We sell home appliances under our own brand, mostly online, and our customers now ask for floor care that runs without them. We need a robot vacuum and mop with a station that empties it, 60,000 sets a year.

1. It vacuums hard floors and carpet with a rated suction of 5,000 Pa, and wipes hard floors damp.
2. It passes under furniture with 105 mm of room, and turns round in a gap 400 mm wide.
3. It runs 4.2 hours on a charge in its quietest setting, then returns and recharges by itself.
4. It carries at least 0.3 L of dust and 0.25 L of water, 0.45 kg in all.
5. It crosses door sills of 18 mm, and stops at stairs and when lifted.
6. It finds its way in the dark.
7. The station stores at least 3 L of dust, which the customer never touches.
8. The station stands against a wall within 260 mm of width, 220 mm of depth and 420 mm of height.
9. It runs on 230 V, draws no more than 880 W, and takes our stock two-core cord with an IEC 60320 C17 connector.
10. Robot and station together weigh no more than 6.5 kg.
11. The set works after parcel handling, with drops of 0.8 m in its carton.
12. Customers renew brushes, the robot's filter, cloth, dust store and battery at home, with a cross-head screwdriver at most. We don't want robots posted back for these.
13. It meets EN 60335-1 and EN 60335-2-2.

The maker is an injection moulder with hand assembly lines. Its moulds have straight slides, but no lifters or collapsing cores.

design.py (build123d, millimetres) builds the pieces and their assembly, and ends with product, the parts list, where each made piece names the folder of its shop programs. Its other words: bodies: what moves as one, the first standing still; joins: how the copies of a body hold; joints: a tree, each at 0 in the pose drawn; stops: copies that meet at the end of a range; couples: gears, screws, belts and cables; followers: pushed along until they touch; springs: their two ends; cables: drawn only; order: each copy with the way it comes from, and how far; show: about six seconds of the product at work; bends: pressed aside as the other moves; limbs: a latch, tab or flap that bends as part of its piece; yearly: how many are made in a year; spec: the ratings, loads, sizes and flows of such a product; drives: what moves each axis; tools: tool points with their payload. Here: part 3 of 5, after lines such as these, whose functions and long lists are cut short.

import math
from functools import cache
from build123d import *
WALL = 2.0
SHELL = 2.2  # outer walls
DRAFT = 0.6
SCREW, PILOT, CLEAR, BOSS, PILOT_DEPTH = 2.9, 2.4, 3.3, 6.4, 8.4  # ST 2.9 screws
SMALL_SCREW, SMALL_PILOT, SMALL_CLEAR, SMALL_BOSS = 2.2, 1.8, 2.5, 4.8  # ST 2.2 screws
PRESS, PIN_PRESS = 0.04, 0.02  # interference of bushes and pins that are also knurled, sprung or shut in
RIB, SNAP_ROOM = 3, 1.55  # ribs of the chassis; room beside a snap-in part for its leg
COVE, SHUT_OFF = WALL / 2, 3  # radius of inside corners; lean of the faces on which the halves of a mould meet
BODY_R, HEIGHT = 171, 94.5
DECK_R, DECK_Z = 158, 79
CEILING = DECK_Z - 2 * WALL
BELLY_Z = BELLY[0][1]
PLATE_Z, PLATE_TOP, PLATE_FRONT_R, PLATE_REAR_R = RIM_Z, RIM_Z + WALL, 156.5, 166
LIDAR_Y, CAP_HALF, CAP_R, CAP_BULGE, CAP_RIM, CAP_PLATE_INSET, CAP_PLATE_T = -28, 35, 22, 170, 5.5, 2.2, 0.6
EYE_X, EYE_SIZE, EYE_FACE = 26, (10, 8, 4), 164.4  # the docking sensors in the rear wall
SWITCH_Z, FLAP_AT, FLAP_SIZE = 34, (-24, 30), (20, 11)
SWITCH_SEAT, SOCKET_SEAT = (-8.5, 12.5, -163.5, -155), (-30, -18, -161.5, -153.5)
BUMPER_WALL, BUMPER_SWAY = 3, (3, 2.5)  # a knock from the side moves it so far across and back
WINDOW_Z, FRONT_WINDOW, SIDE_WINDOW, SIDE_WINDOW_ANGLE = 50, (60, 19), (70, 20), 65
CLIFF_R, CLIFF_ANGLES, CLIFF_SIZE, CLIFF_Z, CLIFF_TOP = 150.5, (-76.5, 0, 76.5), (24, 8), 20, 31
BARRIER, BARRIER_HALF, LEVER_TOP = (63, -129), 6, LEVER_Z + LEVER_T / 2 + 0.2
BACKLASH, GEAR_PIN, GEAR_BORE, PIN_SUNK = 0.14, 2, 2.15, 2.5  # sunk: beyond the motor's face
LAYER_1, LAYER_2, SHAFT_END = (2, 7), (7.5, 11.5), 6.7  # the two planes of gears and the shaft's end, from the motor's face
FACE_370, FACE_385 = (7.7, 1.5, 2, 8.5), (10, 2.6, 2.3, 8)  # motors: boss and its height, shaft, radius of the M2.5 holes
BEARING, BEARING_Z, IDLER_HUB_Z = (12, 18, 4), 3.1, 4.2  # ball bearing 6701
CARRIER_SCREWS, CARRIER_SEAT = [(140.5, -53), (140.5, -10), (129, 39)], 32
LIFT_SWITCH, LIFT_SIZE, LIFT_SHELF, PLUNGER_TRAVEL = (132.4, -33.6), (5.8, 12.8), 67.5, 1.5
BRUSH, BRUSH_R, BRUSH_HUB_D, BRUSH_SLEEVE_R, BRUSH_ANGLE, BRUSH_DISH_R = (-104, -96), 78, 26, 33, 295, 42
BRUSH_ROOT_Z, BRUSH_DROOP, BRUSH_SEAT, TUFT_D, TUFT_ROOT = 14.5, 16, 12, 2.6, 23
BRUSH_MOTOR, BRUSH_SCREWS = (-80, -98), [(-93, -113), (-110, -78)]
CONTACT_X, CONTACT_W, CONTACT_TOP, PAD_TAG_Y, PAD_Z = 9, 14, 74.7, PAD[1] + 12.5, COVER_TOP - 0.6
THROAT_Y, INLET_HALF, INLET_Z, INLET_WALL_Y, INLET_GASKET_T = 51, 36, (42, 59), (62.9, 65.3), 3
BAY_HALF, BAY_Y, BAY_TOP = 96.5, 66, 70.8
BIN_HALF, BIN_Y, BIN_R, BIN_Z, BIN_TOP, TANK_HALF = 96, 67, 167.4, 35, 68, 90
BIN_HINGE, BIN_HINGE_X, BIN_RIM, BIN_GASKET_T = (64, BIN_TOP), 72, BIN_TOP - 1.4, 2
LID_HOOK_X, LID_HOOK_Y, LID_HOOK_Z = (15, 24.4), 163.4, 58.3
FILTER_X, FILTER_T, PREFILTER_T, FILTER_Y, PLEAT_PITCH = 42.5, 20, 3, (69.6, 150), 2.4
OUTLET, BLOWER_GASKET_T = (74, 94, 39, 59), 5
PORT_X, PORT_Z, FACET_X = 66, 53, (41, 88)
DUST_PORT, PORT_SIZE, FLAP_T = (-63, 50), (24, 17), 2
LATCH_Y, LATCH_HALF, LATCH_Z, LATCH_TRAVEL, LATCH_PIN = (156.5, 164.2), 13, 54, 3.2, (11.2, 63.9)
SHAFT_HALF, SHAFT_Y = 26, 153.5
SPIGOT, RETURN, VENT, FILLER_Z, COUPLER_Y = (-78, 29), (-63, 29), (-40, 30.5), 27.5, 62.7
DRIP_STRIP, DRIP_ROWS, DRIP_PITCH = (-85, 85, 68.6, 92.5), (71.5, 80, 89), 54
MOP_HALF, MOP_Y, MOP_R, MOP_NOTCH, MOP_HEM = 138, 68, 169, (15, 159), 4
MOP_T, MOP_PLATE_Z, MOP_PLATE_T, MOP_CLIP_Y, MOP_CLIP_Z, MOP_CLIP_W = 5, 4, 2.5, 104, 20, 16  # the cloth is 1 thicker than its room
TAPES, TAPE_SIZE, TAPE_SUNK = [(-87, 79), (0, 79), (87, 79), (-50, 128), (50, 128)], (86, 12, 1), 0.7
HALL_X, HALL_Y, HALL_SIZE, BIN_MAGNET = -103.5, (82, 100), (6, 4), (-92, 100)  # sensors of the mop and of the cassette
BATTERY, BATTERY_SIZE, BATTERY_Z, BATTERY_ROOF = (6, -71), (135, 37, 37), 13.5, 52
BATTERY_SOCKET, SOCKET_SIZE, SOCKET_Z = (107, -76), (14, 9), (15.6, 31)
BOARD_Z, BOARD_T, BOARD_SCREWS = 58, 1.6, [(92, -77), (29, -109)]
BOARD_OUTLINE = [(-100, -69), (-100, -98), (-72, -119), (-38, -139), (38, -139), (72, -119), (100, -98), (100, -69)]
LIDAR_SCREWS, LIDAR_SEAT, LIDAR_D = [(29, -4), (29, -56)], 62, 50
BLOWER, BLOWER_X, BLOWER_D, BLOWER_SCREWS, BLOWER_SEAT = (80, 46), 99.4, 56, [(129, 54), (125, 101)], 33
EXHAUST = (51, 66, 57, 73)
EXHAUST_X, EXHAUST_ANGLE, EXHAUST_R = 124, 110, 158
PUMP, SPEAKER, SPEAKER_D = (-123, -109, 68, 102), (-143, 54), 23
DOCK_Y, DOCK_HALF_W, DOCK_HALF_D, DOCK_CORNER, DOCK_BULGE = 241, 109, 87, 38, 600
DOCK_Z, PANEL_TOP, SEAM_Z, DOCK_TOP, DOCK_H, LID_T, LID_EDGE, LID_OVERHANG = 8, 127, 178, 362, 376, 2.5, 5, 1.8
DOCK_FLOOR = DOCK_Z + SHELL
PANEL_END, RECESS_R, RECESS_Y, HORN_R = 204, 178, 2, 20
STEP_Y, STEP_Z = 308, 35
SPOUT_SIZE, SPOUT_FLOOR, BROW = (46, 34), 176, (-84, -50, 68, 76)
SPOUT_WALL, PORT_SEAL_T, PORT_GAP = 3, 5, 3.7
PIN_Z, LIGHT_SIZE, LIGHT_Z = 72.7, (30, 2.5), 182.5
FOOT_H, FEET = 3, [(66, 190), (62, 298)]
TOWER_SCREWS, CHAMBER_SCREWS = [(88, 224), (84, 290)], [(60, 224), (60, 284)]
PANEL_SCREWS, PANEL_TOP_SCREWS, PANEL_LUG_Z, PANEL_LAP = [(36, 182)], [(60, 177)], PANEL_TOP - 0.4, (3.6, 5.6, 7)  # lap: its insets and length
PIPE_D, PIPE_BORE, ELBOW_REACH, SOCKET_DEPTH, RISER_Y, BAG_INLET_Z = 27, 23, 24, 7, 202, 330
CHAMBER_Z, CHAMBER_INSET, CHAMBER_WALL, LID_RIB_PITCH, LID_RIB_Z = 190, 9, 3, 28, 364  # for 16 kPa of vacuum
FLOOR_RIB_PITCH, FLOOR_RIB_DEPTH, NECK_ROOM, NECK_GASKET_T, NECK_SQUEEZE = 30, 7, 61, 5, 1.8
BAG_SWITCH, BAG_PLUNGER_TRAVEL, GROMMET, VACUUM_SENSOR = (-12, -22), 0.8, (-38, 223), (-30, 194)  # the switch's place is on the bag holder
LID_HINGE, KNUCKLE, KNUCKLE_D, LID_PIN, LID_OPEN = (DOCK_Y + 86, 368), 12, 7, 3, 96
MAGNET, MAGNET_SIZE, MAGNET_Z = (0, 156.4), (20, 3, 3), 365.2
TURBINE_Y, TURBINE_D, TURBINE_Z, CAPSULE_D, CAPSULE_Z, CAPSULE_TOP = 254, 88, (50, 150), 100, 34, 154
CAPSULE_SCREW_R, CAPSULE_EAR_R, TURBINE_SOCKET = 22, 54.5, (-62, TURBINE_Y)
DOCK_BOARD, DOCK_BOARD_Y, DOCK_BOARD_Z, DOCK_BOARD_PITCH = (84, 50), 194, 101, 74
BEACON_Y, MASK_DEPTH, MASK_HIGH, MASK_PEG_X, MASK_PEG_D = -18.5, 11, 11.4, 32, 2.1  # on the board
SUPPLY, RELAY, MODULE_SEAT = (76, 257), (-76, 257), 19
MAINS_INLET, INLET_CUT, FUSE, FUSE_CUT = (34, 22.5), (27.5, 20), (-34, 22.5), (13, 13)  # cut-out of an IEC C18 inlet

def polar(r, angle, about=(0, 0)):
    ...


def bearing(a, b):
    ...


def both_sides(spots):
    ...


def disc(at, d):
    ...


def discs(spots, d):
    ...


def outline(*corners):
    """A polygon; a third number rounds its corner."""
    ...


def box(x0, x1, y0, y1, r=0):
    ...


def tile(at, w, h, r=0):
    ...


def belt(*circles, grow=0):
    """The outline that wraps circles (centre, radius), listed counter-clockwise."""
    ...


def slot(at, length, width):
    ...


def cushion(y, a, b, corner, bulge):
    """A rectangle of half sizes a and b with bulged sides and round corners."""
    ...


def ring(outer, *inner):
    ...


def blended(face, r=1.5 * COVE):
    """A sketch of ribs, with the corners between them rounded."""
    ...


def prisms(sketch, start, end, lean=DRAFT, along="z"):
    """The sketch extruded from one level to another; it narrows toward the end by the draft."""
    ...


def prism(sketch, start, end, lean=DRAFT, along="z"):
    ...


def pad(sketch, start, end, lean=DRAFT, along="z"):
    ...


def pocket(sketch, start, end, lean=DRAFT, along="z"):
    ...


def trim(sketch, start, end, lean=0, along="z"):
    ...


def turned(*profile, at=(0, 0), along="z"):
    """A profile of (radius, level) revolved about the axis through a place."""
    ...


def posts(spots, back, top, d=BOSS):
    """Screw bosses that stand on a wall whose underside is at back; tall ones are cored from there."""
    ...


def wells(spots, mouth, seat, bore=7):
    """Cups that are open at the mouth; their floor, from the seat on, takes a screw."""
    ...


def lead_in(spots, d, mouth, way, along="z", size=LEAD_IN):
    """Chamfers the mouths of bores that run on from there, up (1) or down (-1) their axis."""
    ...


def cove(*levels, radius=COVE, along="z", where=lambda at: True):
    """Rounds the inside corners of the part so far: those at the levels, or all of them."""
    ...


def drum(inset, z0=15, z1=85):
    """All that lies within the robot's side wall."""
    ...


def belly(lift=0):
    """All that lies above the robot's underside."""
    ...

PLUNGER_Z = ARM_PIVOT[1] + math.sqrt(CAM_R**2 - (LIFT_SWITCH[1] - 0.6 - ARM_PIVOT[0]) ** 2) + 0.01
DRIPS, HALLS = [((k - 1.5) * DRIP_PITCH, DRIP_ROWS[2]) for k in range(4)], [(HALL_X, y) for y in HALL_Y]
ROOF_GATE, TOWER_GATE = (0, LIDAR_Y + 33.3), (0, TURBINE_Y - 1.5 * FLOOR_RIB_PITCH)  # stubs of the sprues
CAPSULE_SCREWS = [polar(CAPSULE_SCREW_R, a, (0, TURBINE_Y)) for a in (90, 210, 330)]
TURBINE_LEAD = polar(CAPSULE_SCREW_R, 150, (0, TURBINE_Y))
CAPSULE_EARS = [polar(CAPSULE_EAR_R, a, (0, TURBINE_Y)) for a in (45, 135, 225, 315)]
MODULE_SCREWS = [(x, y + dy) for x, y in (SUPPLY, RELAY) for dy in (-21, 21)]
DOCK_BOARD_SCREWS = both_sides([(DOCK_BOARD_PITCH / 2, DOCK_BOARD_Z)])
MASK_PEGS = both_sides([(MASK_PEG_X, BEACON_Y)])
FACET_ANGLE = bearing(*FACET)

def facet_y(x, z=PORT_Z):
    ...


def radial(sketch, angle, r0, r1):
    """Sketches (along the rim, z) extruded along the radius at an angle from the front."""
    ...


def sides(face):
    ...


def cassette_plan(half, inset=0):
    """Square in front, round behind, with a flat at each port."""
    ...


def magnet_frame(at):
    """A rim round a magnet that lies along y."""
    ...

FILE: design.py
def make_bin_lid():
    """Two hooks hold it on its gasket; their ramps let go at 25 N"""
    y, z = LID_HOOK_Y, LID_HOOK_Z
    hook = prism(outline((y - 1.6, BIN_TOP), (y - 1.4, z - 2.6), (y - 0.3, z - 2.6), (y + 0.7, z - 1.1), (y + 0.7, z - 0.62), (y, z + 0.08), (y, BIN_TOP)), -30, 30, 0, "x")
    with BuildPart() as p:
        pad(cassette_plan(BIN_HALF), BIN_TOP, BIN_TOP + WALL, 0)
        pocket([box(-8.4, 8.4, LATCH_Y[0] + 2.2, 175), *sides(box(BIN_HINGE_X - 0.3, BIN_HINGE_X + 6.3, 60, BIN_Y + 0.6))], BIN_TOP, BIN_TOP + WALL, 0)
        add([s & hook for s in prisms(sides(box(LID_HOOK_X[0] + 0.4, LID_HOOK_X[1] - 0.4, 150, 170)), BIN_TOP, z - 3)])
        for side in (1, -1):
            pad(disc(BIN_HINGE, 5) + box(BIN_HINGE[0], BIN_Y + 1, BIN_TOP, BIN_TOP + WALL), side * (BIN_HINGE_X - 6), side * (BIN_HINGE_X - 0.3), 0, "x")
        pocket(disc(BIN_HINGE, GEAR_PIN + 0.25), -80, 80, 0, "x")
    return p.part


def make_bin_gasket():
    """It lies on the bin's rim and across the filters"""
    rooms = cassette_plan(BIN_HALF, 4.5).cut(box(-SHAFT_HALF - 3, SHAFT_HALF + 3, SHAFT_Y - 2.5, 200), box(FILTER_X - 5, FILTER_X + FILTER_T + 2, 0, 200))
    return rubber_sheet(ring(cassette_plan(BIN_HALF, 0.3) - box(-LID_HOOK_X[1], LID_HOOK_X[1], LATCH_Y[0] - 0.6, 200), rooms), BIN_GASKET_T)


def make_bin_latch():
    """Pressed down by its ledge, its hook leaves the bead of the top shell; two pins bear on its shoulders"""
    (y0, y1), top, shoulder, neck = LATCH_Y, BAY_TOP + LATCH_TRAVEL - 0.6, LATCH_PIN[1] - GEAR_PIN / 2, BIN_TOP - 0.3
    with BuildPart() as p:
        pad(box(-LATCH_HALF, LATCH_HALF, y0, y1, 1), LATCH_Z, shoulder)
        pad(box(-8.6, 8.6, y0 + 0.2, y1 - 0.2, 0.8), shoulder, neck)
        pad(box(-8.6, 8.6, y1 - 1, y1 + 2.8, 1), LATCH_Z, LATCH_Z + 2.5)
        add(prism(outline((y0 + 2.6, neck), (y0 + 2.6, BAY_TOP - 1), (y1 - 1.8, top), (y1 - 0.9, top), (y1 - 0.9, neck)), -9, 9, 0, "x") & prism(box(-8, 8, y0 + 2.6, y1 - 1), neck, 80))
        pocket(box(1.5 - LATCH_HALF, LATCH_HALF - 1.5, y0 + 1.4, y1 - 1.4, 1), LATCH_Z, shoulder - 1.5)
        pocket(box(-7, 7, y0 + 1.55, y1 - 1.55, 0.8), shoulder - 1.5, BIN_TOP - WALL)
        pad(disc((0, (y0 + y1) / 2), 3), BIN_TOP - WALL, LATCH_Z - 2)  # guides the spring
    return p.part


TANK_FRONT = BIN_Y + 0.35 + (BIN_Z - SPIGOT[1]) * math.tan(math.radians(DRAFT))
DOWNPIPE, STRIP_TOP = (RETURN[0], DRIP_ROWS[0]), BELLY_Z + 0.4


def tank_holes(past=0):
    """The filler behind; in front the holes of the pick-up tube, the vent and the pump's return."""
    front = prisms([disc(SPIGOT, 4.1), disc(VENT, 2)], BIN_Y - 1 - past, BIN_Y + 4, 0, "y")
    return [prism(disc((0, FILLER_Z), 8), 162, 175 + past, 0, "y"), *front, rod(1.6, BAY_Y - 5 - past, DOWNPIPE[1], RETURN, "y")]


def nose(at, end):
    """A spigot for a water coupler."""
    return turned((0, BAY_Y - 4.2), (1.5, BAY_Y - 4.2), (2, BAY_Y - 3.2), (2, end), (0, end), at=at, along="y")


def mop_catches(x1=TANK_HALF + 2):
    return [prism(tile((MOP_CLIP_Y, MOP_CLIP_Z + 1.5), MOP_CLIP_W + 0.2, 3), s * (TANK_HALF - 1.05), s * x1, 0, "x") for s in (1, -1)]


def make_water_tank():
    """Welded under the bin, whose floor is its roof. The pump returns its water by a spigot and a downpipe to the drip strip"""
    with BuildPart() as p:
        pad(cassette_plan(TANK_HALF + 0.35, 0.35), BIN_Z, BELLY_Z - 1)
        add(belly(), mode=Mode.INTERSECT)
        add(prism(cassette_plan(TANK_HALF + 0.35, 0.35 + WALL), BIN_Z, BELLY_Z - 1) & belly(WALL), mode=Mode.SUBTRACT)
        cove()
        pad(sides(box(TANK_HALF - 3, TANK_HALF - 1.5, MOP_CLIP_Y - MOP_CLIP_W / 2 - 2.5, MOP_CLIP_Y + MOP_CLIP_W / 2 + 2.5)), BELLY_Z + 1, MOP_CLIP_Z + 5)
        pad(disc(DOWNPIPE, 6.4), BELLY_Z + 1, RETURN[1] + 3)
        add(nose(RETURN, TANK_FRONT + 1))
        pocket(box(*DRIP_STRIP, 4), BELLY_Z, STRIP_TOP, 0)
        pocket(disc(DOWNPIPE, 2.4), STRIP_TOP, RETURN[1] + 1.5)
        add(tank_holes() + mop_catches(), mode=Mode.SUBTRACT)
    return p.part


def make_drip_strip():
    """Welded under the tank. Its channel forks twice, so that the ways to the four nozzles are equally long; they reach into the cloth"""
    (x0, x1, y0, y1), (feed, fork, row), under, floor = DRIP_STRIP, DRIP_ROWS, STRIP_TOP - 3.2, STRIP_TOP - 1.4
    runs = [(DOWNPIPE[0], 0, feed, feed), (0, 0, feed, fork), (-DRIP_PITCH, DRIP_PITCH, fork, fork)]
    runs += [run for x in (-DRIP_PITCH, DRIP_PITCH) for run in ((x, x, fork, row), (x - DRIP_PITCH / 2, x + DRIP_PITCH / 2, row, row))]
    channel = [box(a - 1, b + 1, c - 1, d + 1) for a, b, c, d in runs]
    with BuildPart() as p:
        pad(box(x0 + 0.1, x1 - 0.1, y0 + 0.1, y1 - 0.1, 4), STRIP_TOP, under)
        pad(discs(DRIPS, 4.4), under, MOP_PLATE_Z - 0.3, 10)
        pocket(channel[0].fuse(*channel[1:]), STRIP_TOP, floor, 0)
        pocket(discs(DRIPS, 1.2), floor, 0, 0)
    return p.part


def make_tank_plug():
    with BuildPart() as p:
        add(turned((0, 1.2), (5.5, 1.2, 0.5), (5.5, 0), (4.25, 0), (4.25, -3.5), (3.4, -4.5), (2.4, -4.5), (2.5, -0.4), (0, -0.4)))
    return p.part


def rubber_sheet(sketch, t):
    with BuildPart() as p:
        pad(sketch, 0, t, 0)
    return p.part


def make_port_flap():
    """Glued along its upper edge; the station's suction lifts it from 3 kPa on, the blower's draws it shut"""
    return rubber_sheet(tile((0, 1.5), PORT_SIZE[0] + 6, PORT_SIZE[1] + 6, 2), FLAP_T)


def make_inlet_flap():
    """Keeps the dust in when the blower stops"""
    return rubber_sheet(tile((0, 1), 2 * INLET_HALF + 3, INLET_Z[1] - INLET_Z[0] + 5, 3), 0.5)


FILTER_SIZE = (FILTER_Y[1] - FILTER_Y[0] - 0.4, BIN_RIM - BIN_Z - WALL)


def make_prefilter():
    """Squeezed by a quarter, it presses the pleated filter on its seat"""
    return rubber_sheet(tile((0, 0), FILTER_SIZE[0] + 1.4, FILTER_SIZE[1], 1), PREFILTER_T + 1)


def mop_plan(inset=0):
    return box(inset - MOP_HALF, MOP_HALF - inset, MOP_Y + inset, 200, 6) & disc((0, 0), 2 * (MOP_R - inset))


def cloth_plan(inset):
    (x, y), slant = MOP_NOTCH, 0.2 * inset
    return mop_plan(inset) - outline((-x - slant, y - inset, 3), (x + slant, y - inset, 3), (x + slant + 70, y - inset + 30), (-x - slant - 70, y - inset + 30))


def make_mop_pad():
    """Squeezed by a fifth, it takes the 5 N that the wheel springs leave of the tail's weight."""
    return rubber_sheet(cloth_plan(MOP_HEM), MOP_T)


def make_mop_hem():
    """A binding that is folded over the cloth's edge and stitched; drawn solid"""
    return rubber_sheet(cloth_plan(0) - cloth_plan(MOP_HEM), MOP_PLATE_Z)


def clip_room(side):
    """The taper that a clip shares with the window under its barb."""
    root = MOP_CLIP_W + 2 * (MOP_CLIP_Z - MOP_PLATE_Z) * math.tan(math.radians(SHUT_OFF))
    return prism(tile((side * (TANK_HALF + 1.8), MOP_CLIP_Y), 8, root), MOP_PLATE_Z, 30, SHUT_OFF)


def clip_cores(top):
    return [prism(tile((0, MOP_CLIP_Y), 2 * TANK_HALF + 0.7, 2 * MOP_CLIP_W), 0, top) & clip_room(side) for side in (1, -1)]

def make_mop_plate():
    """Tapes hold the cloth along its front edge and behind; two clips hold the plate under the tank, and their ramps let go at 30 N."""
    top, z = MOP_PLATE_Z + MOP_PLATE_T, MOP_CLIP_Z
    with BuildPart() as p:
        pad(mop_plan(1.5), MOP_PLATE_Z, top, 0)
        # Recesses of the tapes, holes for the nozzles, seat of the magnet, ribs and clips
        pocket([tile(at, TAPE_SIZE[0] + 2, TAPE_SIZE[1] + 0.4) for at in TAPES], MOP_PLATE_Z, MOP_PLATE_Z + TAPE_SUNK, 0)
        pocket(discs(DRIPS, 5), MOP_PLATE_Z, top, 0)
        pad(magnet_frame(HALLS[0]), top, top + 2.5, 0)
        pad([f for x, y in ((18, 134), (54, 124), (84, 107)) for f in sides(box(x - 0.8, x + 0.8, DRIP_STRIP[3] + 1.5, y))], top, BELLY_Z)
        for side in (1, -1):
            face = TANK_HALF + 0.1
            clip = outline(*[(side * (face + u), v) for u, v in ((0, top - 1), (2.6, top - 1), (1.4, z + 2.8), (0.1, z + 2.8), (-1, z + 1), (-1, z + 0.62), (0, z - 0.22))])
            add(prism(clip, MOP_Y, MOP_R, 0, "y") & clip_room(side))
        add(clip_cores(z - 0.22), mode=Mode.SUBTRACT)
    return p.part


# ---- Robot: air path and electrics -----------------------------------------------------------------------

def make_blower_gasket():
    y0, y1, z0, z1 = OUTLET
    return rubber_sheet(ring(box(y0 - 8, y1 + 5, z0 - 7, z1 + 5, 6), box(y0, y1, z0, z1, 3)), BLOWER_GASKET_T)


def make_blower_washer():
    return rubber_sheet(ring(disc((0, 0), 9), disc((0, 0), 3)), 1)


def before_foam():
    return radial(box(-80, 80, 0, 120), EXHAUST_ANGLE, 60, EXHAUST_R)[0]


def make_exhaust_duct():
    """A funnel from the blower's nozzle to the foam behind the left grille."""
    y0, y1, z0, z1 = EXHAUST
    neck = lambda t: box(y0 - t, y1 + t, z0 - t, z1 + t, 2 + t)
    sections = lambda t: ((EXHAUST_X, neck(t)), (EXHAUST_X + 9, neck(t + 0.15)), (EXHAUST_X + 34, box(y0 - 14 - t, y1 + 9 + t, z0 - 12 - t, z1 + 0.45 + t, 2.2 + t)))
    funnel = lambda t: Solid.make_loft([(Plane.YZ.offset(x).location * face).outer_wire() for x, face in sections(t)], True)
    with BuildPart() as p:
        pad(neck(1.3), EXHAUST_X - 3, EXHAUST_X, 0, "x")
        add(funnel(1.3))
        pocket(neck(-0.02), EXHAUST_X - 3, EXHAUST_X, 0, "x")
        add(funnel(-0.02), mode=Mode.SUBTRACT)
        add(before_foam(), mode=Mode.INTERSECT)
    return p.part


def make_exhaust_foam():
    return rubber_sheet(tile((0, 0), 42, 30, 3), 8)


def make_battery_pad():
    return rubber_sheet(tile((0, 0), 30, 30, 2), 2)


def make_main_board():
    with BuildPart() as p:
        pad(outline(*BOARD_OUTLINE), 0, BOARD_T, 0)
        pocket(discs(both_sides(BOARD_SCREWS), 3.2), 0, BOARD_T, 0)
    return p.part


# ---- Station --------------------------------------------------------------------------------------------------------

def dock_plan(z, inset=0):
    grow = (z - DOCK_Z) * math.tan(math.radians(DRAFT)) - inset
    return cushion(DOCK_Y, DOCK_HALF_W + grow, DOCK_HALF_D + grow, DOCK_CORNER + grow, DOCK_BULGE + grow)


def tower(inset, z0, z1):
    return prism(dock_plan(z1, inset), z1, z0)


def recess_plan(inset=0):
    """The station's plan where the robot backs in."""
    face = (dock_plan(DOCK_Z, inset) - disc((0, RECESS_Y), 2 * (RECESS_R + inset))).faces()[0]
    return face.fillet_2d(HORN_R - inset, face.vertices().sort_by(Axis.Y)[:2])


def rear_holes(y1=DOCK_Y + 100):
    """Vents, mains inlet and fuse"""
    vents = [tile((x, z), 3, 22, 1) for x in range(-32, 33, 8) for z in (60, 88)]
    return prisms(vents, DOCK_Y + 80, y1, 0, "y") + prisms([tile(MAINS_INLET, *INLET_CUT), tile(FUSE, *FUSE_CUT)], STEP_Y - 4, y1, 0, "y")


def lower_room(t):
    """What lies within the lower shell's wall; the step at the back clears a skirting board."""
    return tower(t, DOCK_Z + t, SEAM_Z) - prism(box(-150, 150, STEP_Y - t, 400), DOCK_Z, STEP_Z + t)


def before_laps(inset):
    """The room of the panel's wings, outside the lower shell's laps."""
    return block(-150, 150, PANEL_END - PANEL_LAP[2], PANEL_END, DOCK_Z, PANEL_TOP - 1) - tower(inset, DOCK_Z - 1, PANEL_TOP)


def make_station_lower_shell():
    front = box(-150, 150, 100, PANEL_END)
    with BuildPart() as p:
        add(lower_room(0))
        chamfer(p.faces().sort_by(Axis.Z)[-1].edges(), 0.5)
        add(lower_room(SHELL), mode=Mode.SUBTRACT)
        cove()
        # Opening for the dark panel, the floor behind it and the ceiling of the recess
        pocket(front, DOCK_FLOOR, PANEL_TOP, 0)
        pocket(front - recess_plan(SHELL + 0.2), DOCK_Z - 1, DOCK_FLOOR, 0)
        pad((dock_plan(PANEL_TOP, 1) & box(-150, 150, 100, 190)) - recess_plan(1.6) - box(-150, -100, 100, 200) - box(100, 150, 100, 200), PANEL_TOP, PANEL_TOP + WALL, 0)
        # Laps behind the panel's wings, tabs for the screws of its upper edge
        outer, inner, length = PANEL_LAP
        lap = prism(box(-150, 150, PANEL_END - length, PANEL_END + 3), DOCK_Z, PANEL_TOP - 1)
        add((tower(1, DOCK_Z, PANEL_TOP) - tower(inner, DOCK_Z, PANEL_TOP)) & lap)
        add(before_laps(outer), mode=Mode.SUBTRACT)
        (x, y), = PANEL_TOP_SCREWS
        pad(sides(box(x - 5, x + 5, y - 11, y + 4)), PANEL_TOP, PANEL_TOP + WALL, 0)
        pad(sides(box(x - 3, x + 3, y - 3, y + 3)), PANEL_TOP, PANEL_LUG_Z, 0)
        pocket(discs(both_sides(PANEL_TOP_SCREWS), CLEAR), PANEL_LUG_Z, PANEL_TOP + WALL, 0)
        # Feet, posts and screw wells: the upper shell and the turbine's capsule are screwed on from below
        pad(discs(both_sides(FEET), 14), DOCK_Z, FOOT_H, 2)
        pocket(discs(both_sides(FEET), 10), DOCK_FLOOR, FOOT_H + WALL, 2)
        pad(discs(both_sides(TOWER_SCREWS), 19), DOCK_FLOOR, SEAM_Z, 1)
        pocket(discs(both_sides(TOWER_SCREWS), 15.6), DOCK_Z, SEAM_Z - WALL, 1)
        pocket(discs(both_sides(TOWER_SCREWS), CLEAR), SEAM_Z - WALL, SEAM_Z, 0)
        wells(CAPSULE_SCREWS, DOCK_Z, CAPSULE_Z - WALL)
        cove(DOCK_FLOOR, where=lambda at: at.Y > PANEL_END + 5)
        posts(MODULE_SCREWS, DOCK_Z, MODULE_SEAT)
        pocket(discs(both_sides(PANEL_SCREWS), CLEAR), DOCK_Z, DOCK_FLOOR, 0)
        add(rear_holes(), mode=Mode.SUBTRACT)
    return p.part


def before_facet(side, gap):
    """All that is nearer to the cassette's flat than the gap."""
    x0, x1, reach = PORT_X - 30, PORT_X + 30, gap / math.cos(math.radians(FACET_ANGLE))
    return prism(outline((side * x0, facet_y(x0) + reach), (side * x1, facet_y(x1) + reach), (side * x1, 100), (side * x0, 100)), 20, 90, 0)


def spout(side, inset=0):
    return tile((side * PORT_X, PORT_Z), SPOUT_SIZE[0] - 2 * inset, SPOUT_SIZE[1] - 2 * inset, 7 - inset)


def panel_room(inset):
    return prism(recess_plan(inset), 0, SEAM_Z, 0)


def make_station_panel():
    """The dark front, which lets the beacon's light through, with two spouts: the right one draws the dust, the left one is a buffer."""
    with BuildPart() as p:
        add(panel_room(0) - panel_room(SHELL))
        trim(box(-150, 150, DOCK_Z, PANEL_TOP), PANEL_END, 150, DRAFT, "y")
        for side in (1, -1):
            add(prism(spout(side), SPOUT_FLOOR, 140, along="y") - panel_room(1) - before_facet(side, PORT_GAP))
            add(prism(spout(side, -0.2), 155, SPOUT_FLOOR + WALL, along="y") & panel_room(1))
            pocket(spout(side, SPOUT_WALL - 0.5), 140, SPOUT_FLOOR, along="y")
        cove(SPOUT_FLOOR, along="y")
        cove(where=lambda at: math.hypot(at.X, at.Y - RECESS_Y) > RECESS_R + SHELL - 0.1)
        # Brow over the dust spout
        x0, x1, z0, z1 = BROW
        brow = prism(box(*BROW, 1.5), SPOUT_FLOOR, 140, along="y") - prism(box(x0 + WALL, x1 - WALL, z0 - 9, z1 - WALL), 140, SPOUT_FLOOR, along="y")
        add(brow - prism(spout(-1, 1.5), 140, SPOUT_FLOOR, 0, "y") - panel_room(1) - before_facet(-1, 9))
        # Spigot for the dust duct
        pocket(disc((-PORT_X, PORT_Z), PIPE_BORE - 1), SPOUT_FLOOR, SPOUT_FLOOR + WALL, 0, "y")
        pad(ring(disc((-PORT_X, PORT_Z), PIPE_D), disc((-PORT_X, PORT_Z), PIPE_BORE)), SPOUT_FLOOR + WALL, SPOUT_FLOOR + WALL + SOCKET_DEPTH, along="y")
        # Boss of the charging pins
        face = RECESS_Y + RECESS_R
        pad(slot((0, PIN_Z), 2 * CONTACT_X + 10, 10), face + 1, face - 8, along="y")
        pocket(slot((0, PIN_Z), 2 * CONTACT_X + 6.4, 6.4), face + 3, face - 5.5, along="y")
        pocket(discs(both_sides([(CONTACT_X, PIN_Z)]), 4 - 2 * PRESS), face - 9, face - 5, 0, "y")
        # Bosses for the board, lugs for the screws in floor and ceiling
        pad(discs(DOCK_BOARD_SCREWS, BOSS + 0.3), face - 2.6, DOCK_BOARD_Y, along="y")
        pocket(discs(DOCK_BOARD_SCREWS, PILOT), DOCK_BOARD_Y, face - 1, along="y")
        x, y = PANEL_SCREWS[0]
        pad(sides(box(x - 3, x + 3, DOCK_FLOOR, DOCK_FLOOR + 8)), face - 2.4, y + 3, along="y")
        pocket(discs(both_sides(PANEL_SCREWS), PILOT), DOCK_FLOOR, DOCK_FLOOR + 9)
        x, y = PANEL_TOP_SCREWS[0]
        add([s & panel_room(1) for s in prisms(sides(box(x - 3, x + 3, PANEL_LUG_Z - 8, PANEL_LUG_Z)), y - 8, y + 3, along="y")])
        pocket(discs(both_sides(PANEL_TOP_SCREWS), PILOT), PANEL_LUG_Z, PANEL_LUG_Z - 9)
    return p.part


def make_port_seal():
    """Soft foam on the spout's slanted lip; its upper band is wider, to stay under the bin's rim"""
    w, h = SPOUT_SIZE[0] / math.cos(math.radians(FACET_ANGLE)), SPOUT_SIZE[1]
    return rubber_sheet(ring(tile((0, 0), w, h, 7), box(SPOUT_WALL - w / 2, w / 2 - SPOUT_WALL, SPOUT_WALL - h / 2, h / 2 - 2 * SPOUT_WALL, 3)), PORT_SEAL_T)


def light_slot(y0=140):
    return prism(tile((0, LIGHT_Z), *LIGHT_SIZE, 0.8), y0, DOCK_Y - DOCK_HALF_D + 3, 0, "y")


def make_station_upper_shell():
    floor = SEAM_Z + SHELL
    with BuildPart() as p:
        add(tower(0, SEAM_Z, DOCK_TOP))
        chamfer(p.faces().sort_by(Axis.Z)[0].edges(), 0.6)
        fillet(p.faces().sort_by(Axis.Z)[-1].edges(), 1.3)
        add(tower(SHELL, floor, DOCK_TOP), mode=Mode.SUBTRACT)
        cove()
        add(light_slot(), mode=Mode.SUBTRACT)
        # Lip into the lower shell, posts for the chamber, bosses for the lower shell's screws, holes for air and leads
        pad(ring(dock_plan(SEAM_Z, SHELL + 0.2), dock_plan(SEAM_Z, SHELL + 1.6)), SEAM_Z, SEAM_Z - 3, 0)
        posts(both_sides(CHAMBER_SCREWS), SEAM_Z, CHAMBER_Z)
        pad(disc(TOWER_GATE, 5.6), SEAM_Z, SEAM_Z - 3, 3)
        pad(discs(both_sides(TOWER_SCREWS), BOSS), floor, SEAM_Z + PILOT_DEPTH + 1.2)
        cove(floor)
        pocket(discs(both_sides(TOWER_SCREWS), PILOT), SEAM_Z, SEAM_Z + PILOT_DEPTH)
        pocket([disc((0, TURBINE_Y), NECK_ROOM), disc((-PORT_X, RISER_Y), PIPE_D + 1), *discs([(0, 170), GROMMET, VACUUM_SENSOR], 11)], SEAM_Z, floor, 0)
    return p.part


LID_GASKET_T, NECK_TOP = 4, DOCK_H - LID_T - 2.6


def knuckles(section, start, end, numbers, gap=0):
    """Segments of the lid's hinge, counted from the middle."""
    return [prism(section, -50, 50, 0, "x") & prism(tile((k * KNUCKLE, LID_HINGE[0]), KNUCKLE - gap, 30), start, end) for k in numbers]


def floor_ribs():
    pitch, holes = FLOOR_RIB_PITCH, [((0, TURBINE_Y), NECK_ROOM), ((-PORT_X, RISER_Y), PIPE_D + 1.4)]
    ribs = [tile(((k + 0.5) * pitch, DOCK_Y), 2.4, 200) for k in range(-3, 3)] + [tile((0, TURBINE_Y + (k + 0.5) * pitch), 240, 2.4) for k in range(-3, 2)]
    grid = ribs[0].fuse(*ribs[1:], disc(TOWER_GATE, 4.6), *[disc(at, d + 4.8) for at, d in holes])
    return blended((grid.cut(*[disc(at, d) for at, d in holes]) & dock_plan(CHAMBER_Z, CHAMBER_INSET + 2 * CHAMBER_WALL)).face())


def make_bag_chamber():
    """An airtight tub; its flange closes the top of the station"""
    floor, (hy, hz), r = CHAMBER_Z + CHAMBER_WALL, LID_HINGE, KNUCKLE_D / 2
    with BuildPart() as p:
        add(tower(CHAMBER_INSET, CHAMBER_Z, DOCK_TOP - WALL))
        pad(dock_plan(DOCK_TOP, SHELL + 0.2), DOCK_TOP - WALL, DOCK_TOP, 0)
        pad(dock_plan(DOCK_TOP, CHAMBER_INSET), DOCK_TOP, NECK_TOP)
        add(tower(CHAMBER_INSET + CHAMBER_WALL, floor, NECK_TOP), mode=Mode.SUBTRACT)
        cove(radius=CHAMBER_WALL / 2)
        fillet(p.faces().sort_by(Axis.Z)[0].edges(), 1.5 * CHAMBER_WALL)
        # Grille over the turbine, with a rim for its filter; collar for the riser
        pad([disc((0, TURBINE_Y), 83), disc((-PORT_X, RISER_Y), PIPE_D + 4)], floor, floor + 3, 0)
        cove(floor)
        pocket(disc((0, TURBINE_Y), 80), floor, floor + 3, 0)
        # Ribs under the floor, so that the vacuum lifts it by only 0.3 at the turbine's gasket
        pad(floor_ribs(), CHAMBER_Z, CHAMBER_Z - FLOOR_RIB_DEPTH)
        cove(CHAMBER_Z)
        slots = [tile((x, TURBINE_Y), 5, 2 * math.sqrt(23**2 - (abs(x) + 2.5) ** 2), 1.5) for x in (-15, -7.5, 0, 7.5, 15)]
        pocket([*slots, *discs(both_sides(CHAMBER_SCREWS), CLEAR), disc(GROMMET, 5), disc(VACUUM_SENSOR, 3.1)], CHAMBER_Z, floor, 0)
        pocket(disc((-PORT_X, RISER_Y), PIPE_D + 0.2), floor + 3, CHAMBER_Z - COVE)
        # Knuckles of the lid's hinge, tied to the neck; their heels, joined by a bar, stop the open lid
        heel = (DOCK_H - LID_T - hz + (hz - DOCK_TOP) * math.cos(math.radians(LID_OPEN))) / math.sin(math.radians(LID_OPEN))
        section = disc(LID_HINGE, KNUCKLE_D) + outline((hy - 6.5, DOCK_TOP), (hy + heel, DOCK_TOP), (hy + heel - 0.1, DOCK_TOP + 2), (hy + r, hz), (hy - 6.5, hz))
        add(knuckles(section, DOCK_TOP, DOCK_H, (-2, 0, 2)))
        pad(section & box(hy - 1, hy + 2 * r, DOCK_TOP, DOCK_TOP + 1.6), -3.4 * KNUCKLE, 3.4 * KNUCKLE, 0, "x")
        pocket([tile((k * KNUCKLE, hy - 1.4), KNUCKLE - 5, 4.2, 1) for k in (-2, 0, 2)], DOCK_TOP - WALL - CHAMBER_WALL / 2, hz - r + 0.3)
        pocket(disc(LID_HINGE, LID_PIN - PIN_PRESS), -50, 50, 0, "x")
        # Seat of the magnet
        pad(tile((MAGNET[0], MAGNET[1] + 1.2), MAGNET_SIZE[0] + 3, MAGNET_SIZE[1] + 2.4), DOCK_TOP, MAGNET_Z)
        pocket(magnet_seat(), MAGNET_Z, MAGNET_Z - MAGNET_SIZE[2], 0)
    return p.part


def magnet_seat():
    return tile(MAGNET, MAGNET_SIZE[0] + 0.2, MAGNET_SIZE[1] + 0.2)


def make_station_lid():
    under, (hy, hz), r, inset = DOCK_H - LID_T, LID_HINGE, KNUCKLE_D / 2, CHAMBER_INSET + 5.5
    with BuildPart() as p:
        pad(dock_plan(DOCK_TOP, -LID_OVERHANG), under, DOCK_H, 0)
        fillet(p.faces().sort_by(Axis.Z)[-1].edges(), LID_T - 0.1)
        # Round edge, and the skirt at the back of the finger groove
        before_hinge = box(-150, 150, 100, hy - 11)
        pad(ring(dock_plan(DOCK_TOP, -LID_OVERHANG), dock_plan(DOCK_TOP, 0.2)) & before_hinge, under, DOCK_H - LID_EDGE, 8)
        pad(ring(dock_plan(DOCK_TOP, 2.2), dock_plan(DOCK_TOP, 3.8)) & before_hinge, under, DOCK_TOP)
        # Ribs that carry the 460 N of the vacuum
        ribs = [tile((k * LID_RIB_PITCH, DOCK_Y), 1.5, 200) for k in range(-2, 3)] + [tile((0, DOCK_Y + (k + 0.5) * LID_RIB_PITCH), 240, 1.5) for k in range(-2, 2)]
        pad(dock_plan(DOCK_TOP, inset) - dock_plan(DOCK_TOP, inset + 1.5).cut(*ribs), under, LID_RIB_Z)
        # Knuckles of the hinge, seat of the magnet
        add(knuckles(disc(LID_HINGE, KNUCKLE_D) + outline((hy - r, hz), (hy - r - 0.1, under + 1), (hy + r + 0.1, under + 1), (hy + r, hz)), under + 1, DOCK_TOP, (-3, -1, 1, 3), 0.3))
        pocket(disc(LID_HINGE, LID_PIN + 0.25), -50, 50, 0, "x")
        pad(tile((MAGNET[0], MAGNET[1] - 0.3), MAGNET_SIZE[0] + 3, MAGNET_SIZE[1] + 2.6), under, MAGNET_Z + 0.2)
        pocket(magnet_seat(), MAGNET_Z + 0.2, MAGNET_Z + 0.2 + MAGNET_SIZE[2], 0)
        pocket(sides(box(0.7, MAGNET_SIZE[0] / 2, MAGNET[1] - 1.5, MAGNET[1] + 1.5)), MAGNET_Z + 0.2 + MAGNET_SIZE[2], under)
    return p.part


def make_lid_gasket():
    return rubber_sheet(ring(dock_plan(DOCK_TOP, CHAMBER_INSET - 0.3), dock_plan(DOCK_TOP, CHAMBER_INSET + 5)), LID_GASKET_T)


def make_duct_elbow():
    """Sockets toward -x and +y, whose wide chamfers find the riser"""
    reach, stop = ELBOW_REACH, ELBOW_REACH - SOCKET_DEPTH
    with BuildPart() as p:
        add(mitred(PIPE_D, (PIPE_D / 2, stop - 3.6, 3 * COVE), (PIPE_D / 2 + 2.6, stop - 1), (PIPE_D / 2 + 2.6, reach)))
        for along, way in (("x", -1), ("y", 1)):
            pocket(disc((0, 0), PIPE_D + 0.15), way * reach, way * stop, 0, along)
            lead_in([(0, 0)], PIPE_D + 0.15, way * reach, -way, along, 1.5)
        add(mitred(PIPE_BORE - 0.6, (PIPE_BORE / 2, stop)), mode=Mode.SUBTRACT)
    return p.part


def mitred(d, *profile):
    """Two legs that meet at a mitre; from a diameter there they follow a profile of (radius, length)."""
    back = PIPE_D / 2 + 1
    leg = turned((0, -back), (d / 2, -back), *profile, (0, profile[-1][1]), along="y") & prism(outline((-40, 40), (40, -40), (40, 40)), -20, 20, 0)
    return [leg, leg.mirror(Plane((0, 0, 0), z_dir=(1, 1, 0)))]


RISER_Z = (PORT_Z + ELBOW_REACH - SOCKET_DEPTH, BAG_INLET_Z - ELBOW_REACH + SOCKET_DEPTH)
HOLDER_Y = RISER_Y + ELBOW_REACH
COLLAR = (50, 56, 2)  # the bag's card collar


def make_riser():
    with BuildPart() as p:
        pad(ring(disc((0, 0), PIPE_D), disc((0, 0), PIPE_BORE)), 0, RISER_Z[1] - RISER_Z[0], 0)
    return p.part


def holder_cores():
    return prisms([f for y in (-14, 14) for f in sides(box(COLLAR[0] / 2 - 2.8, COLLAR[0] / 2 + 0.3, y - 6.4, y + 6.4))], -1, WALL + COLLAR[2] + 0.1)


def make_bag_holder():
    """The bag's collar slides down behind its four lips, and presses a switch through its face"""
    (w, h, t), face = COLLAR, WALL
    with BuildPart() as p:
        pad(tile((0, 0), w + 6, h + 6, 2), 0, face, 0)
        pad(disc((0, 0), PIPE_D), 0, -SOCKET_DEPTH)
        pad([*sides(box(w / 2 + 0.2, w / 2 + 2.2, -h / 2, h / 2)), box(-15, 15, -h / 2 - 2, -h / 2)], face, face + t + 0.1, 1)
        lips = [f for y in (-14, 14) for f in sides(box(w / 2 - 2.5, w / 2 + 1.9, y - 6, y + 6))]
        pad(lips, face + t + 0.1, face + t + 1.6, 1)
        pocket(disc((0, 0), PIPE_BORE), face, -SOCKET_DEPTH, 1)
        pad(ring(tile(BAG_SWITCH, LIFT_SIZE[1] + 2.6, LIFT_SIZE[0] + 2.6), tile(BAG_SWITCH, LIFT_SIZE[1] + 0.2, LIFT_SIZE[0] + 0.2)), 0, -1.5, 0)
        pocket(disc(BAG_SWITCH, 4), 0, face, 0)
        add(holder_cores(), mode=Mode.SUBTRACT)
    return p.part


TURBINE = (0, TURBINE_Y)
MOUNT_T, MOUNT_TOP = 3, CAPSULE_TOP + 0.6


def make_turbine_capsule():
    floor = CAPSULE_Z + WALL
    with BuildPart() as p:
        pad(disc(TURBINE, CAPSULE_D), CAPSULE_TOP, CAPSULE_Z)
        pad([belt((polar(CAPSULE_D / 2 - 4, bearing(TURBINE, at), TURBINE), 5), (at, 4.5)) for at in CAPSULE_EARS], CAPSULE_TOP - WALL, CAPSULE_TOP, 0)
        pad(discs(CAPSULE_EARS, BOSS), CAPSULE_TOP - WALL, CAPSULE_TOP - PILOT_DEPTH - 1.2)
        pocket(disc(TURBINE, CAPSULE_D - 2 * WALL), CAPSULE_TOP, floor)
        cove(floor)
        pocket(discs(CAPSULE_EARS, PILOT), CAPSULE_TOP, CAPSULE_TOP - PILOT_DEPTH)
        pad(ring(disc(TURBINE, 33.6), disc(TURBINE, 30)), floor, TURBINE_Z[0] + 6)
        # Seat of the lower mount, cored from below
        pad(disc(TURBINE, 31.4), floor, TURBINE_Z[0] - MOUNT_T)
        pocket(disc(TURBINE, 29.6), CAPSULE_Z, TURBINE_Z[0] - MOUNT_T - WALL)
        vents = [polar(37, a, TURBINE) for a in range(0, 360, 30)]
        pad(discs(CAPSULE_SCREWS, BOSS), floor, CAPSULE_Z + PILOT_DEPTH + 1.2)
        pocket(discs(CAPSULE_SCREWS, PILOT), CAPSULE_Z, CAPSULE_Z + PILOT_DEPTH)
        pocket(discs(vents, 13) + [disc(TURBINE_LEAD, 8)], CAPSULE_Z, floor, 0)
    return p.part


def make_capsule_lid():
    """An ear holds the turbine's socket where a hand reaches it from above"""
    top = CAPSULE_TOP + WALL
    with BuildPart() as p:
        pad(disc(TURBINE, CAPSULE_D).fuse(*[belt((polar(CAPSULE_D / 2 - 4, bearing(TURBINE, at), TURBINE), 5), (at, 4.5)) for at in CAPSULE_EARS]), CAPSULE_TOP, top, 0)
        pad(box(TURBINE_SOCKET[0] - 9, -CAPSULE_D / 2 + 4, TURBINE_Y - 12, TURBINE_Y + 12, 3), CAPSULE_TOP, top, 0)
        pocket(tile(TURBINE_SOCKET, SOCKET_SIZE[1] + 0.2, SOCKET_SIZE[0] + 2 * SNAP_ROOM), CAPSULE_TOP, top, 0)
        pad(disc(TURBINE, 54.4), top, CHAMBER_Z - NECK_GASKET_T + NECK_SQUEEZE)
        cove(top)
        pocket(disc(TURBINE, 50.4), CAPSULE_TOP, CHAMBER_Z)
        pocket(discs(CAPSULE_EARS, CLEAR), CAPSULE_TOP, top, 0)
    return p.part


def make_upper_mount():
    """A rubber ring that seals the turbine's inlet"""
    r, top = TURBINE_D / 2, TURBINE_Z[1]
    with BuildPart() as p:
        add(turned((27, top), (r - 0.5, top), (r - 0.4, top - 9), (r + 3.95, top - 9), (r + 4.05, MOUNT_TOP), (27, MOUNT_TOP)))
    return p.part


def make_lower_mount():
    z = TURBINE_Z[0]
    with BuildPart() as p:
        add(turned((0, z - MOUNT_T), (15.1, z - MOUNT_T), (15.3, z + 8), (11.7, z + 8), (11.7, z), (0, z)))
    return p.part


def make_neck_gasket():
    return rubber_sheet(ring(disc((0, 0), 59), disc((0, 0), 47)), NECK_GASKET_T)


def make_turbine_filter():
    return rubber_sheet(disc((0, 0), 81), 6)


def make_exhaust_filter():
    return rubber_sheet(ring(disc((0, 0), CAPSULE_D - 6.2), disc((0, 0), 53)), 10)


def make_station_board():
    with BuildPart() as p:
        pad(tile((0, 0), *DOCK_BOARD), 0, BOARD_T, 0)
        pocket(discs(both_sides([(DOCK_BOARD_PITCH / 2, 0)]), 3.2) + discs(MASK_PEGS, MASK_PEG_D), 0, BOARD_T, 0)
    return p.part


def make_beacon_mask():
    """A black hood on the station's board. An LED lies under each end of its window and so lights only the way across:
    the two shadows' edges run straight ahead, as far apart as the robot's docking sensors"""
    at, front = (0, BEACON_Y), BOARD_T + MASK_DEPTH
    with BuildPart() as p:
        pad(tile(at, 2 * MASK_PEG_X - 1, MASK_HIGH, 2).fuse(*discs(MASK_PEGS, 4.2)), BOARD_T, front)
        pocket(tile(at, 2 * MASK_PEG_X - 4.4, MASK_HIGH - 2.6, 0.8), BOARD_T, front - 1.3)
        pocket(tile(at, 2 * EYE_X, MASK_HIGH - 3), front - 1.3, front, 0)
        pad(discs(MASK_PEGS, MASK_PEG_D - 0.1), BOARD_T, 0, 0)
        pad(discs(MASK_PEGS, MASK_PEG_D - 0.1), 0, -1, 20)
    return p.part


# ---- Bought parts, drawn to their outside sizes ----------------------------------------------------------

def solid_of(*shapes, less=()):
    with BuildPart() as p:
        add(list(shapes))
        if less:
            add(list(less), mode=Mode.SUBTRACT)
    return p.part


def rod(d, z0, z1, at=(0, 0), along="z"):
    return prism(disc(at, d), z0, z1, 0, along)


def block(x0, x1, y0, y1, z0, z1, r=0):
    return prism(box(x0, x1, y0, y1, r), z0, z1, 0)


def screw(d, length, head, high, point):
    """Pan head with a cross recess."""
    tip = [(0.1 * d, -length), (d / 2, 0.8 * d - length)] if point else [(0.4 * d, -length), (d / 2, 0.3 - length)]
    body = turned((0, -length), *tip, (d / 2, 0), (head / 2, 0), (head / 2, 0.55 * high), (0.33 * head, high), (0, high))
    return solid_of(body, less=[prism(tile((0, 0), *size), 0.45 * high, high, 0) for size in ((0.5 * head, 0.12 * head), (0.12 * head, 0.5 * head))])


def make_screw():
    return screw(SCREW, 9.5, 5.5, 2.4, True)


def make_small_screw():
    return screw(SMALL_SCREW, 6.5, 4.2, 1.8, True)


def make_motor_screw():
    return screw(2.5, 4, 5, 2.1, False)


def make_brush_screw():
    return screw(3, 8, 5.6, 2.4, False)


def dowel(d, length):
    return solid_of(turned((0, 0), (0.4 * d, 0), (d / 2, 0.1 * d), (d / 2, length - 0.1 * d), (0.4 * d, length), (0, length)))


def make_gear_pin():
    return dowel(GEAR_PIN, 16)


def make_idler_pin():
    return dowel(GEAR_PIN, 12)


def make_bin_pin():
    return dowel(GEAR_PIN, 12)


def make_lid_pin():
    return dowel(LID_PIN, 40)


def make_lever_washer():
    return solid_of(rod(6, 0, 0.5), less=[rod(2.7, 0, 0.5)])


def make_magnet():
    return solid_of(prism(tile((0, 0), *MAGNET_SIZE[:2]), 0, MAGNET_SIZE[2], 0))


def make_arm_pin():
    return dowel(3, 40)


def make_roller_pin():
    return dowel(3, 12)


def make_caster_pin():
    return dowel(2.5, 28)


def bush(bore, d, length, chamfer=0.3):
    r, c = d / 2, chamfer
    return solid_of(turned((bore / 2 + c, 0), (r - c, 0), (r, c), (r, length - c), (r - c, length), (bore / 2 + c, length), (bore / 2, length - c), (bore / 2, c)))


def make_large_bush():
    return bush(9, 12, 6)


def make_small_bush():
    return bush(3.05, 6, 2.5)


def make_bearing_inner():
    return bush(BEARING[0], BEARING[0] + 2, BEARING[2], 0.2)


def make_bearing_outer():
    """With the balls and both seals."""
    return bush(BEARING[0] + 2.06, *BEARING[1:], 0.2)


def motor_can(d, length, face, *extra):
    """The front face is at z = 0, with two M2.5 holes on the y axis."""
    boss, high, shaft, screws = face
    holes = [rod(2.5, -3, 0, (0, s * screws)) for s in (1, -1)]
    can = turned((0, -length), (d / 2, -length, 1), (d / 2, 0, 1), (boss / 2, 0), (boss / 2, high), (0, high))
    return solid_of(can, *extra, less=[*holes, rod(shaft + 0.06, 2 - length, high), rod(d - 10, 4 - length, -4)])


def motor_rotor(d, length, face):
    return solid_of(Pos(0, 0, 2.1 - length) * dowel(face[2], length - 2.1 + SHAFT_END), rod(d - 10.4, 4.1 - length, -4.1))


def make_wheel_motor():
    """With the magnet disc and Hall board of its encoder on its tail."""
    return motor_can(24.4, 31, FACE_370, rod(19, -32.2, -31), rod(11, -34.5, -32.2))


def make_wheel_rotor():
    return motor_rotor(24.4, 31, FACE_370)


def make_roller_motor():
    return motor_can(27.7, 38, FACE_385)


def make_roller_rotor():
    return motor_rotor(27.7, 38, FACE_385)


def make_brush_drive():
    top = CARRIER_SEAT + WALL
    ears = [prism(belt((at, 3.6), (BRUSH, 6)), CARRIER_SEAT, top, 0) for at in BRUSH_SCREWS]
    case = prism(belt((BRUSH, 13), (BRUSH_MOTOR, 12.5)), PLATE_TOP + 0.5, top + 1, 0)
    holes = [rod(CLEAR, CARRIER_SEAT, top, at) for at in BRUSH_SCREWS]
    return solid_of(case, *ears, rod(24, top + 1, top + 21, BRUSH_MOTOR), less=[*holes, rod(8.1, 20, 28, BRUSH), rod(18, 28, 32, BRUSH)])


def make_brush_shaft():
    return solid_of(rod(8, 16.5, 28.1), rod(17.6, 28.1, 31.9), block(-2.5, 2.5, -2.5, 2.5, BRUSH_SEAT, 16.5), less=[rod(3, BRUSH_SEAT, BRUSH_SEAT + 8)])


LIDAR_BASE = (BOARD_Z, CEILING - 4)


def make_lidar_base():
    """With its belt motor at the right."""
    (z0, z1), centre, motor = LIDAR_BASE, (0, LIDAR_Y), (-46, LIDAR_Y)
    ears = [prism(belt((at, 4), (centre, 12)), LIDAR_SEAT, LIDAR_SEAT + WALL, 0) for at in both_sides(LIDAR_SCREWS)]
    holes = [rod(CLEAR, LIDAR_SEAT, z1, at) for at in both_sides(LIDAR_SCREWS)]
    return solid_of(rod(63, z0, z1, centre), prism(belt((centre, 20), (motor, 11)), z1 - 7, z1, 0), rod(24, z1 - 21, z1 - 7, motor), *ears, less=[*holes, rod(30.1, z1 - 3, z1, centre), rod(36, z1 - 8, z1 - 3, centre)])


def make_lidar_head():
    z1, top = LIDAR_BASE[1], HEIGHT - WALL - 1.2
    optics = [prism(disc((x, DECK_Z + 5), d), 18, 32, 0, "y") for x, d in ((-11, 5), (9, 7))]
    return solid_of(turned((0, z1 - 7.9), (17.8, z1 - 7.9), (17.8, z1 - 3.1), (15, z1 - 3.1), (15, z1 + 0.8), (LIDAR_D / 2, z1 + 0.8), (LIDAR_D / 2, top, 1.5), (0, top)), less=optics)


def make_blower():
    x, (y0, y1, z0, z1), seat = BLOWER_X, EXHAUST, BLOWER_SEAT + 1
    ears = [prism(belt((at, 4), ((x + 14, at[1] + math.copysign(8, BLOWER[0] - at[1])), 4)), seat, seat + WALL, 0) for at in BLOWER_SCREWS]
    nozzle = prism(box(y0, y1, z0, z1, 2), x, EXHAUST_X, 0, "x")
    ways = [rod(24, x, x + 2, BLOWER, "x"), rod(BLOWER_D - 4, x + 1.5, x + 14.5, BLOWER, "x"), prism(box(y0 + 1, y1 - 1, z0 + 1, z1 - 1, 1), x + 1.5, EXHAUST_X, 0, "x")]
    ways += [rod(3.06, x + 14, x + 20, BLOWER, "x"), rod(24, x + 19, x + 26, BLOWER, "x")] + [rod(CLEAR, seat, seat + WALL, at) for at in BLOWER_SCREWS]
    return solid_of(rod(BLOWER_D, x, x + 16, BLOWER, "x"), rod(30, x + 16, x + 29, BLOWER, "x"), nozzle, *ears, less=ways)


def impeller(d, eye, z0, z1):
    """A back plate at z0 with nine vanes."""
    way = math.copysign(1, z1 - z0)
    return [rod(d, z0, z0 + way), *[prism(Rot(0, 0, a) * outline((eye / 2, 0), (d / 2 - 2, d / 7), (d / 2 - 2.4, d / 7 + 0.9), (eye / 2, 1)), z0 + way, z1, 0) for a in range(0, 360, 40)]]


def make_blower_impeller():
    return solid_of(*impeller(44, 18, 14, 2.2), rod(3, 13, 19.1), rod(23.4, 19.1, 25.9))


def make_battery():
    w, d, h = BATTERY_SIZE
    return solid_of(prism(box(-d / 2, d / 2, 0, h, 8), -w / 2, w / 2, 0, "x"))


def snap_legs(x0, x1, y, top, under):
    """A sprung leg at each end of a body; their barbs catch under a wall."""
    leg = lambda x, way: outline(*[(x + way * u, z) for u, z in ((-0.1, top), (1.5, top), (1.5, under), (2, under), (1.4, under - 1), (0.7, under - 1), (0.7, top - 1), (-0.1, top - 1))])
    return prisms([leg(x0, -1), leg(x1, 1)], y - 1.5, y + 1.5, 0, "y")


def snap_in(w, d, z0, z1, wall):
    """A body that goes through a wall of 2 mm at a level: its shoulders lie on it, its barbs under it."""
    return [block(-w / 2, w / 2, -d / 2, d / 2, z0, z1), block(-w / 2, w / 2, -d / 2 - 0.8, d / 2 + 0.8, wall + WALL, z1), *snap_legs(-w / 2, w / 2, 0, z1, wall)]

def make_battery_socket():
    """With the pack's plug in it."""
    return solid_of(*snap_in(*SOCKET_SIZE, *SOCKET_Z, PLATE_Z))


def make_turbine_socket():
    """With the harness's plug in it."""
    return solid_of(*snap_in(*SOCKET_SIZE, CAPSULE_TOP - 6, CAPSULE_TOP + 10, CAPSULE_TOP))


def make_hall_sensor():
    """Its chip lies in the top of its head."""
    return solid_of(*snap_in(*HALL_SIZE, -3, 10, -WALL / 2))


def make_docking_sensor():
    w, d, h = EYE_SIZE
    return solid_of(block(-w / 2, w / 2, EYE_FACE - d, EYE_FACE, CEILING - h, CEILING), less=[rod(2.6, EYE_FACE - 0.5, EYE_FACE, (x, CEILING - h / 2), "y") for x in (0, 3.2)])


def make_cap_barrier():
    return solid_of(block(-4, 4, -3, 3, CEILING - 4, CEILING), less=[block(-1.5, 1.5, -3, 0.5, CEILING - 4, CEILING)])


def make_bag_switch():
    return solid_of(prism(tile(BAG_SWITCH, *LIFT_SIZE[::-1]), 0, -6.5, 0), less=[rod(3.8, -1, 0, BAG_SWITCH), rod(4.6, -3.5 - BAG_PLUNGER_TRAVEL, -1, BAG_SWITCH)])


def make_bag_plunger():
    """Held in by the bag's collar, which rides up its cone; 0.5 of its travel is to spare."""
    top = -1 - BAG_PLUNGER_TRAVEL
    return solid_of(turned((0, top - 2), (2.2, top - 2), (2.2, top), (1.8, top), (1.8, WALL - 1), (0.4, WALL), (0, WALL), at=BAG_SWITCH))


def make_vacuum_sensor():
    return solid_of(block(-5, 5, -5, 5, -6, 0, 1), rod(3, 0, CHAMBER_WALL + 2), less=[rod(1.2, -1, CHAMBER_WALL + 2)])


def make_grommet():
    return solid_of(turned((1, -1.5), (4, -1.5), (4, 0), (2.85, 0), (2.85, CHAMBER_WALL + 1), (2, CHAMBER_WALL + 2), (1, CHAMBER_WALL + 2)))


def make_cliff_sensor():
    w, d = CLIFF_SIZE
    return solid_of(*snap_in(w, d, CLIFF_Z, CLIFF_TOP, PLATE_Z), less=[prism(tile((x, 0), w / 2 - 2, d - 2, 1), CLIFF_Z, CLIFF_Z + 0.4, 0) for x in (-w / 4 + 0.4, w / 4 - 0.4)])


def make_window_sensor():
    """Its lens follows the window's inner face."""
    return solid_of(block(-10, 10, -175, -159.5, WINDOW_Z - 5, WINDOW_Z + 5) & drum(BUMPER_WALL + 1.14))


def make_light_barrier():
    return solid_of(block(-BARRIER_HALF, BARRIER_HALF, -3, 3, 0, 17), *snap_legs(-BARRIER_HALF, BARRIER_HALF, 0, 8, -WALL), less=[block(-2.3, 2.3, -3, 3, 8, 17)])


LIFT_Z = (LIFT_SHELF - 1.3, LIFT_SHELF + 5.2)


def make_lift_switch():
    z = LIFT_Z[0]
    return solid_of(*snap_in(*LIFT_SIZE[::-1], *LIFT_Z, LIFT_SHELF), less=[block(-0.7, 0.7, -0.8, 0.8, z, z + 1), block(-1.5, 1.5, -1.6, 1.6, z + 1, z + 2.9 + PLUNGER_TRAVEL)])


def make_lift_plunger():
    """Held in by the arm's land, with 0.5 of its travel to spare."""
    z = LIFT_Z[0] + 1 + PLUNGER_TRAVEL
    return solid_of(block(-0.6, 0.6, -0.7, 0.7, PLUNGER_Z, z), block(-1.4, 1.4, -1.5, 1.5, z, z + 1.4))


HOSE_D, HOSE_BORE, NIPPLE_H, COUPLER_TOP = 3.2, 1.6, 5, SPIGOT[1] + 3.5
PUMP_PORTS = [((PUMP[0] + PUMP[1]) / 2 + s * 3.5, PUMP[2] + 7) for s in (1, -1)]


def nipple(at, z):
    """Barbed, for the hose."""
    r = HOSE_BORE / 2
    return turned((0.5, z), (r + 0.15, z), (r + 0.15, z + 3), (r + 0.35, z + 3), (r, z + NIPPLE_H), (0.5, z + NIPPLE_H), at=at)


def make_pump():
    x0, x1, y0, y1 = PUMP
    x, z = (x0 + x1) / 2, PLATE_TOP + 7
    return solid_of(block(x0, x1, y0, y0 + 14, PLATE_TOP, PLATE_TOP + 14), block(x0, x1, y0 + 14, y1, PLATE_TOP, PLATE_TOP + 4), rod(12, y0 + 14, y1, (x, z + 1), "y"), *[nipple(at, PLATE_TOP + 14) for at in PUMP_PORTS])


def make_water_coupler():
    body = prism(tile((0, COUPLER_Y), 9, 6, 1), PLATE_TOP, COUPLER_TOP, 0)
    return solid_of(body, nipple((0, COUPLER_Y - 1.5), COUPLER_TOP), less=[rod(3.7, BAY_Y - 4.6, BAY_Y, (0, SPIGOT[1]), "y"), rod(1, SPIGOT[1], COUPLER_TOP, (0, COUPLER_Y - 1.5))])


def make_pickup_tube():
    """It draws from 1 mm over the tank's floor. The sprung valve in its elbow opens at 5 kPa: to the pump, not to the 0.9 kPa of a tank that stands on its front."""
    (x, z), inside, foot = SPIGOT, TANK_FRONT + WALL + 0.04, BELLY_Z + WALL + 1
    valve = rod(6.8, inside, inside + 10, SPIGOT, "y")
    return solid_of(nose(SPIGOT, inside), valve, rod(4, foot, z, (x, inside + 7)), less=[rod(2, BAY_Y - 5, inside + 8, SPIGOT, "y"), rod(2.2, foot, z, (x, inside + 7))])


def make_tank_vent():
    return solid_of(rod(6, 0, 0.25))


def make_speaker():
    return solid_of(turned((0, 0), (SPEAKER_D / 2, 0), (SPEAKER_D / 2, 6), (SPEAKER_D / 2 - 1.5, 6), (3, 4), (0, 4.5)))


def standing(seat, top):
    x0, x1, y0, y1 = seat
    return [block(*seat, PLATE_TOP, top), *snap_legs(x0, x1, (y0 + y1) / 2, PLATE_TOP + 8.5, PLATE_Z)]


def make_main_switch():
    """A slide switch, sunk behind the wall."""
    face = SWITCH_SEAT[2]
    return solid_of(*standing(SWITCH_SEAT, SWITCH_Z + 7), block(-3, 2, face - 2.4, face, SWITCH_Z - 3, SWITCH_Z + 3))


def make_service_socket():
    face = SOCKET_SEAT[2]
    return solid_of(*standing(SOCKET_SEAT, FLAP_AT[1] + 3.5), less=[prism(slot(FLAP_AT, 8.4, 2.6), face, face + 6.2, 0, "y")])
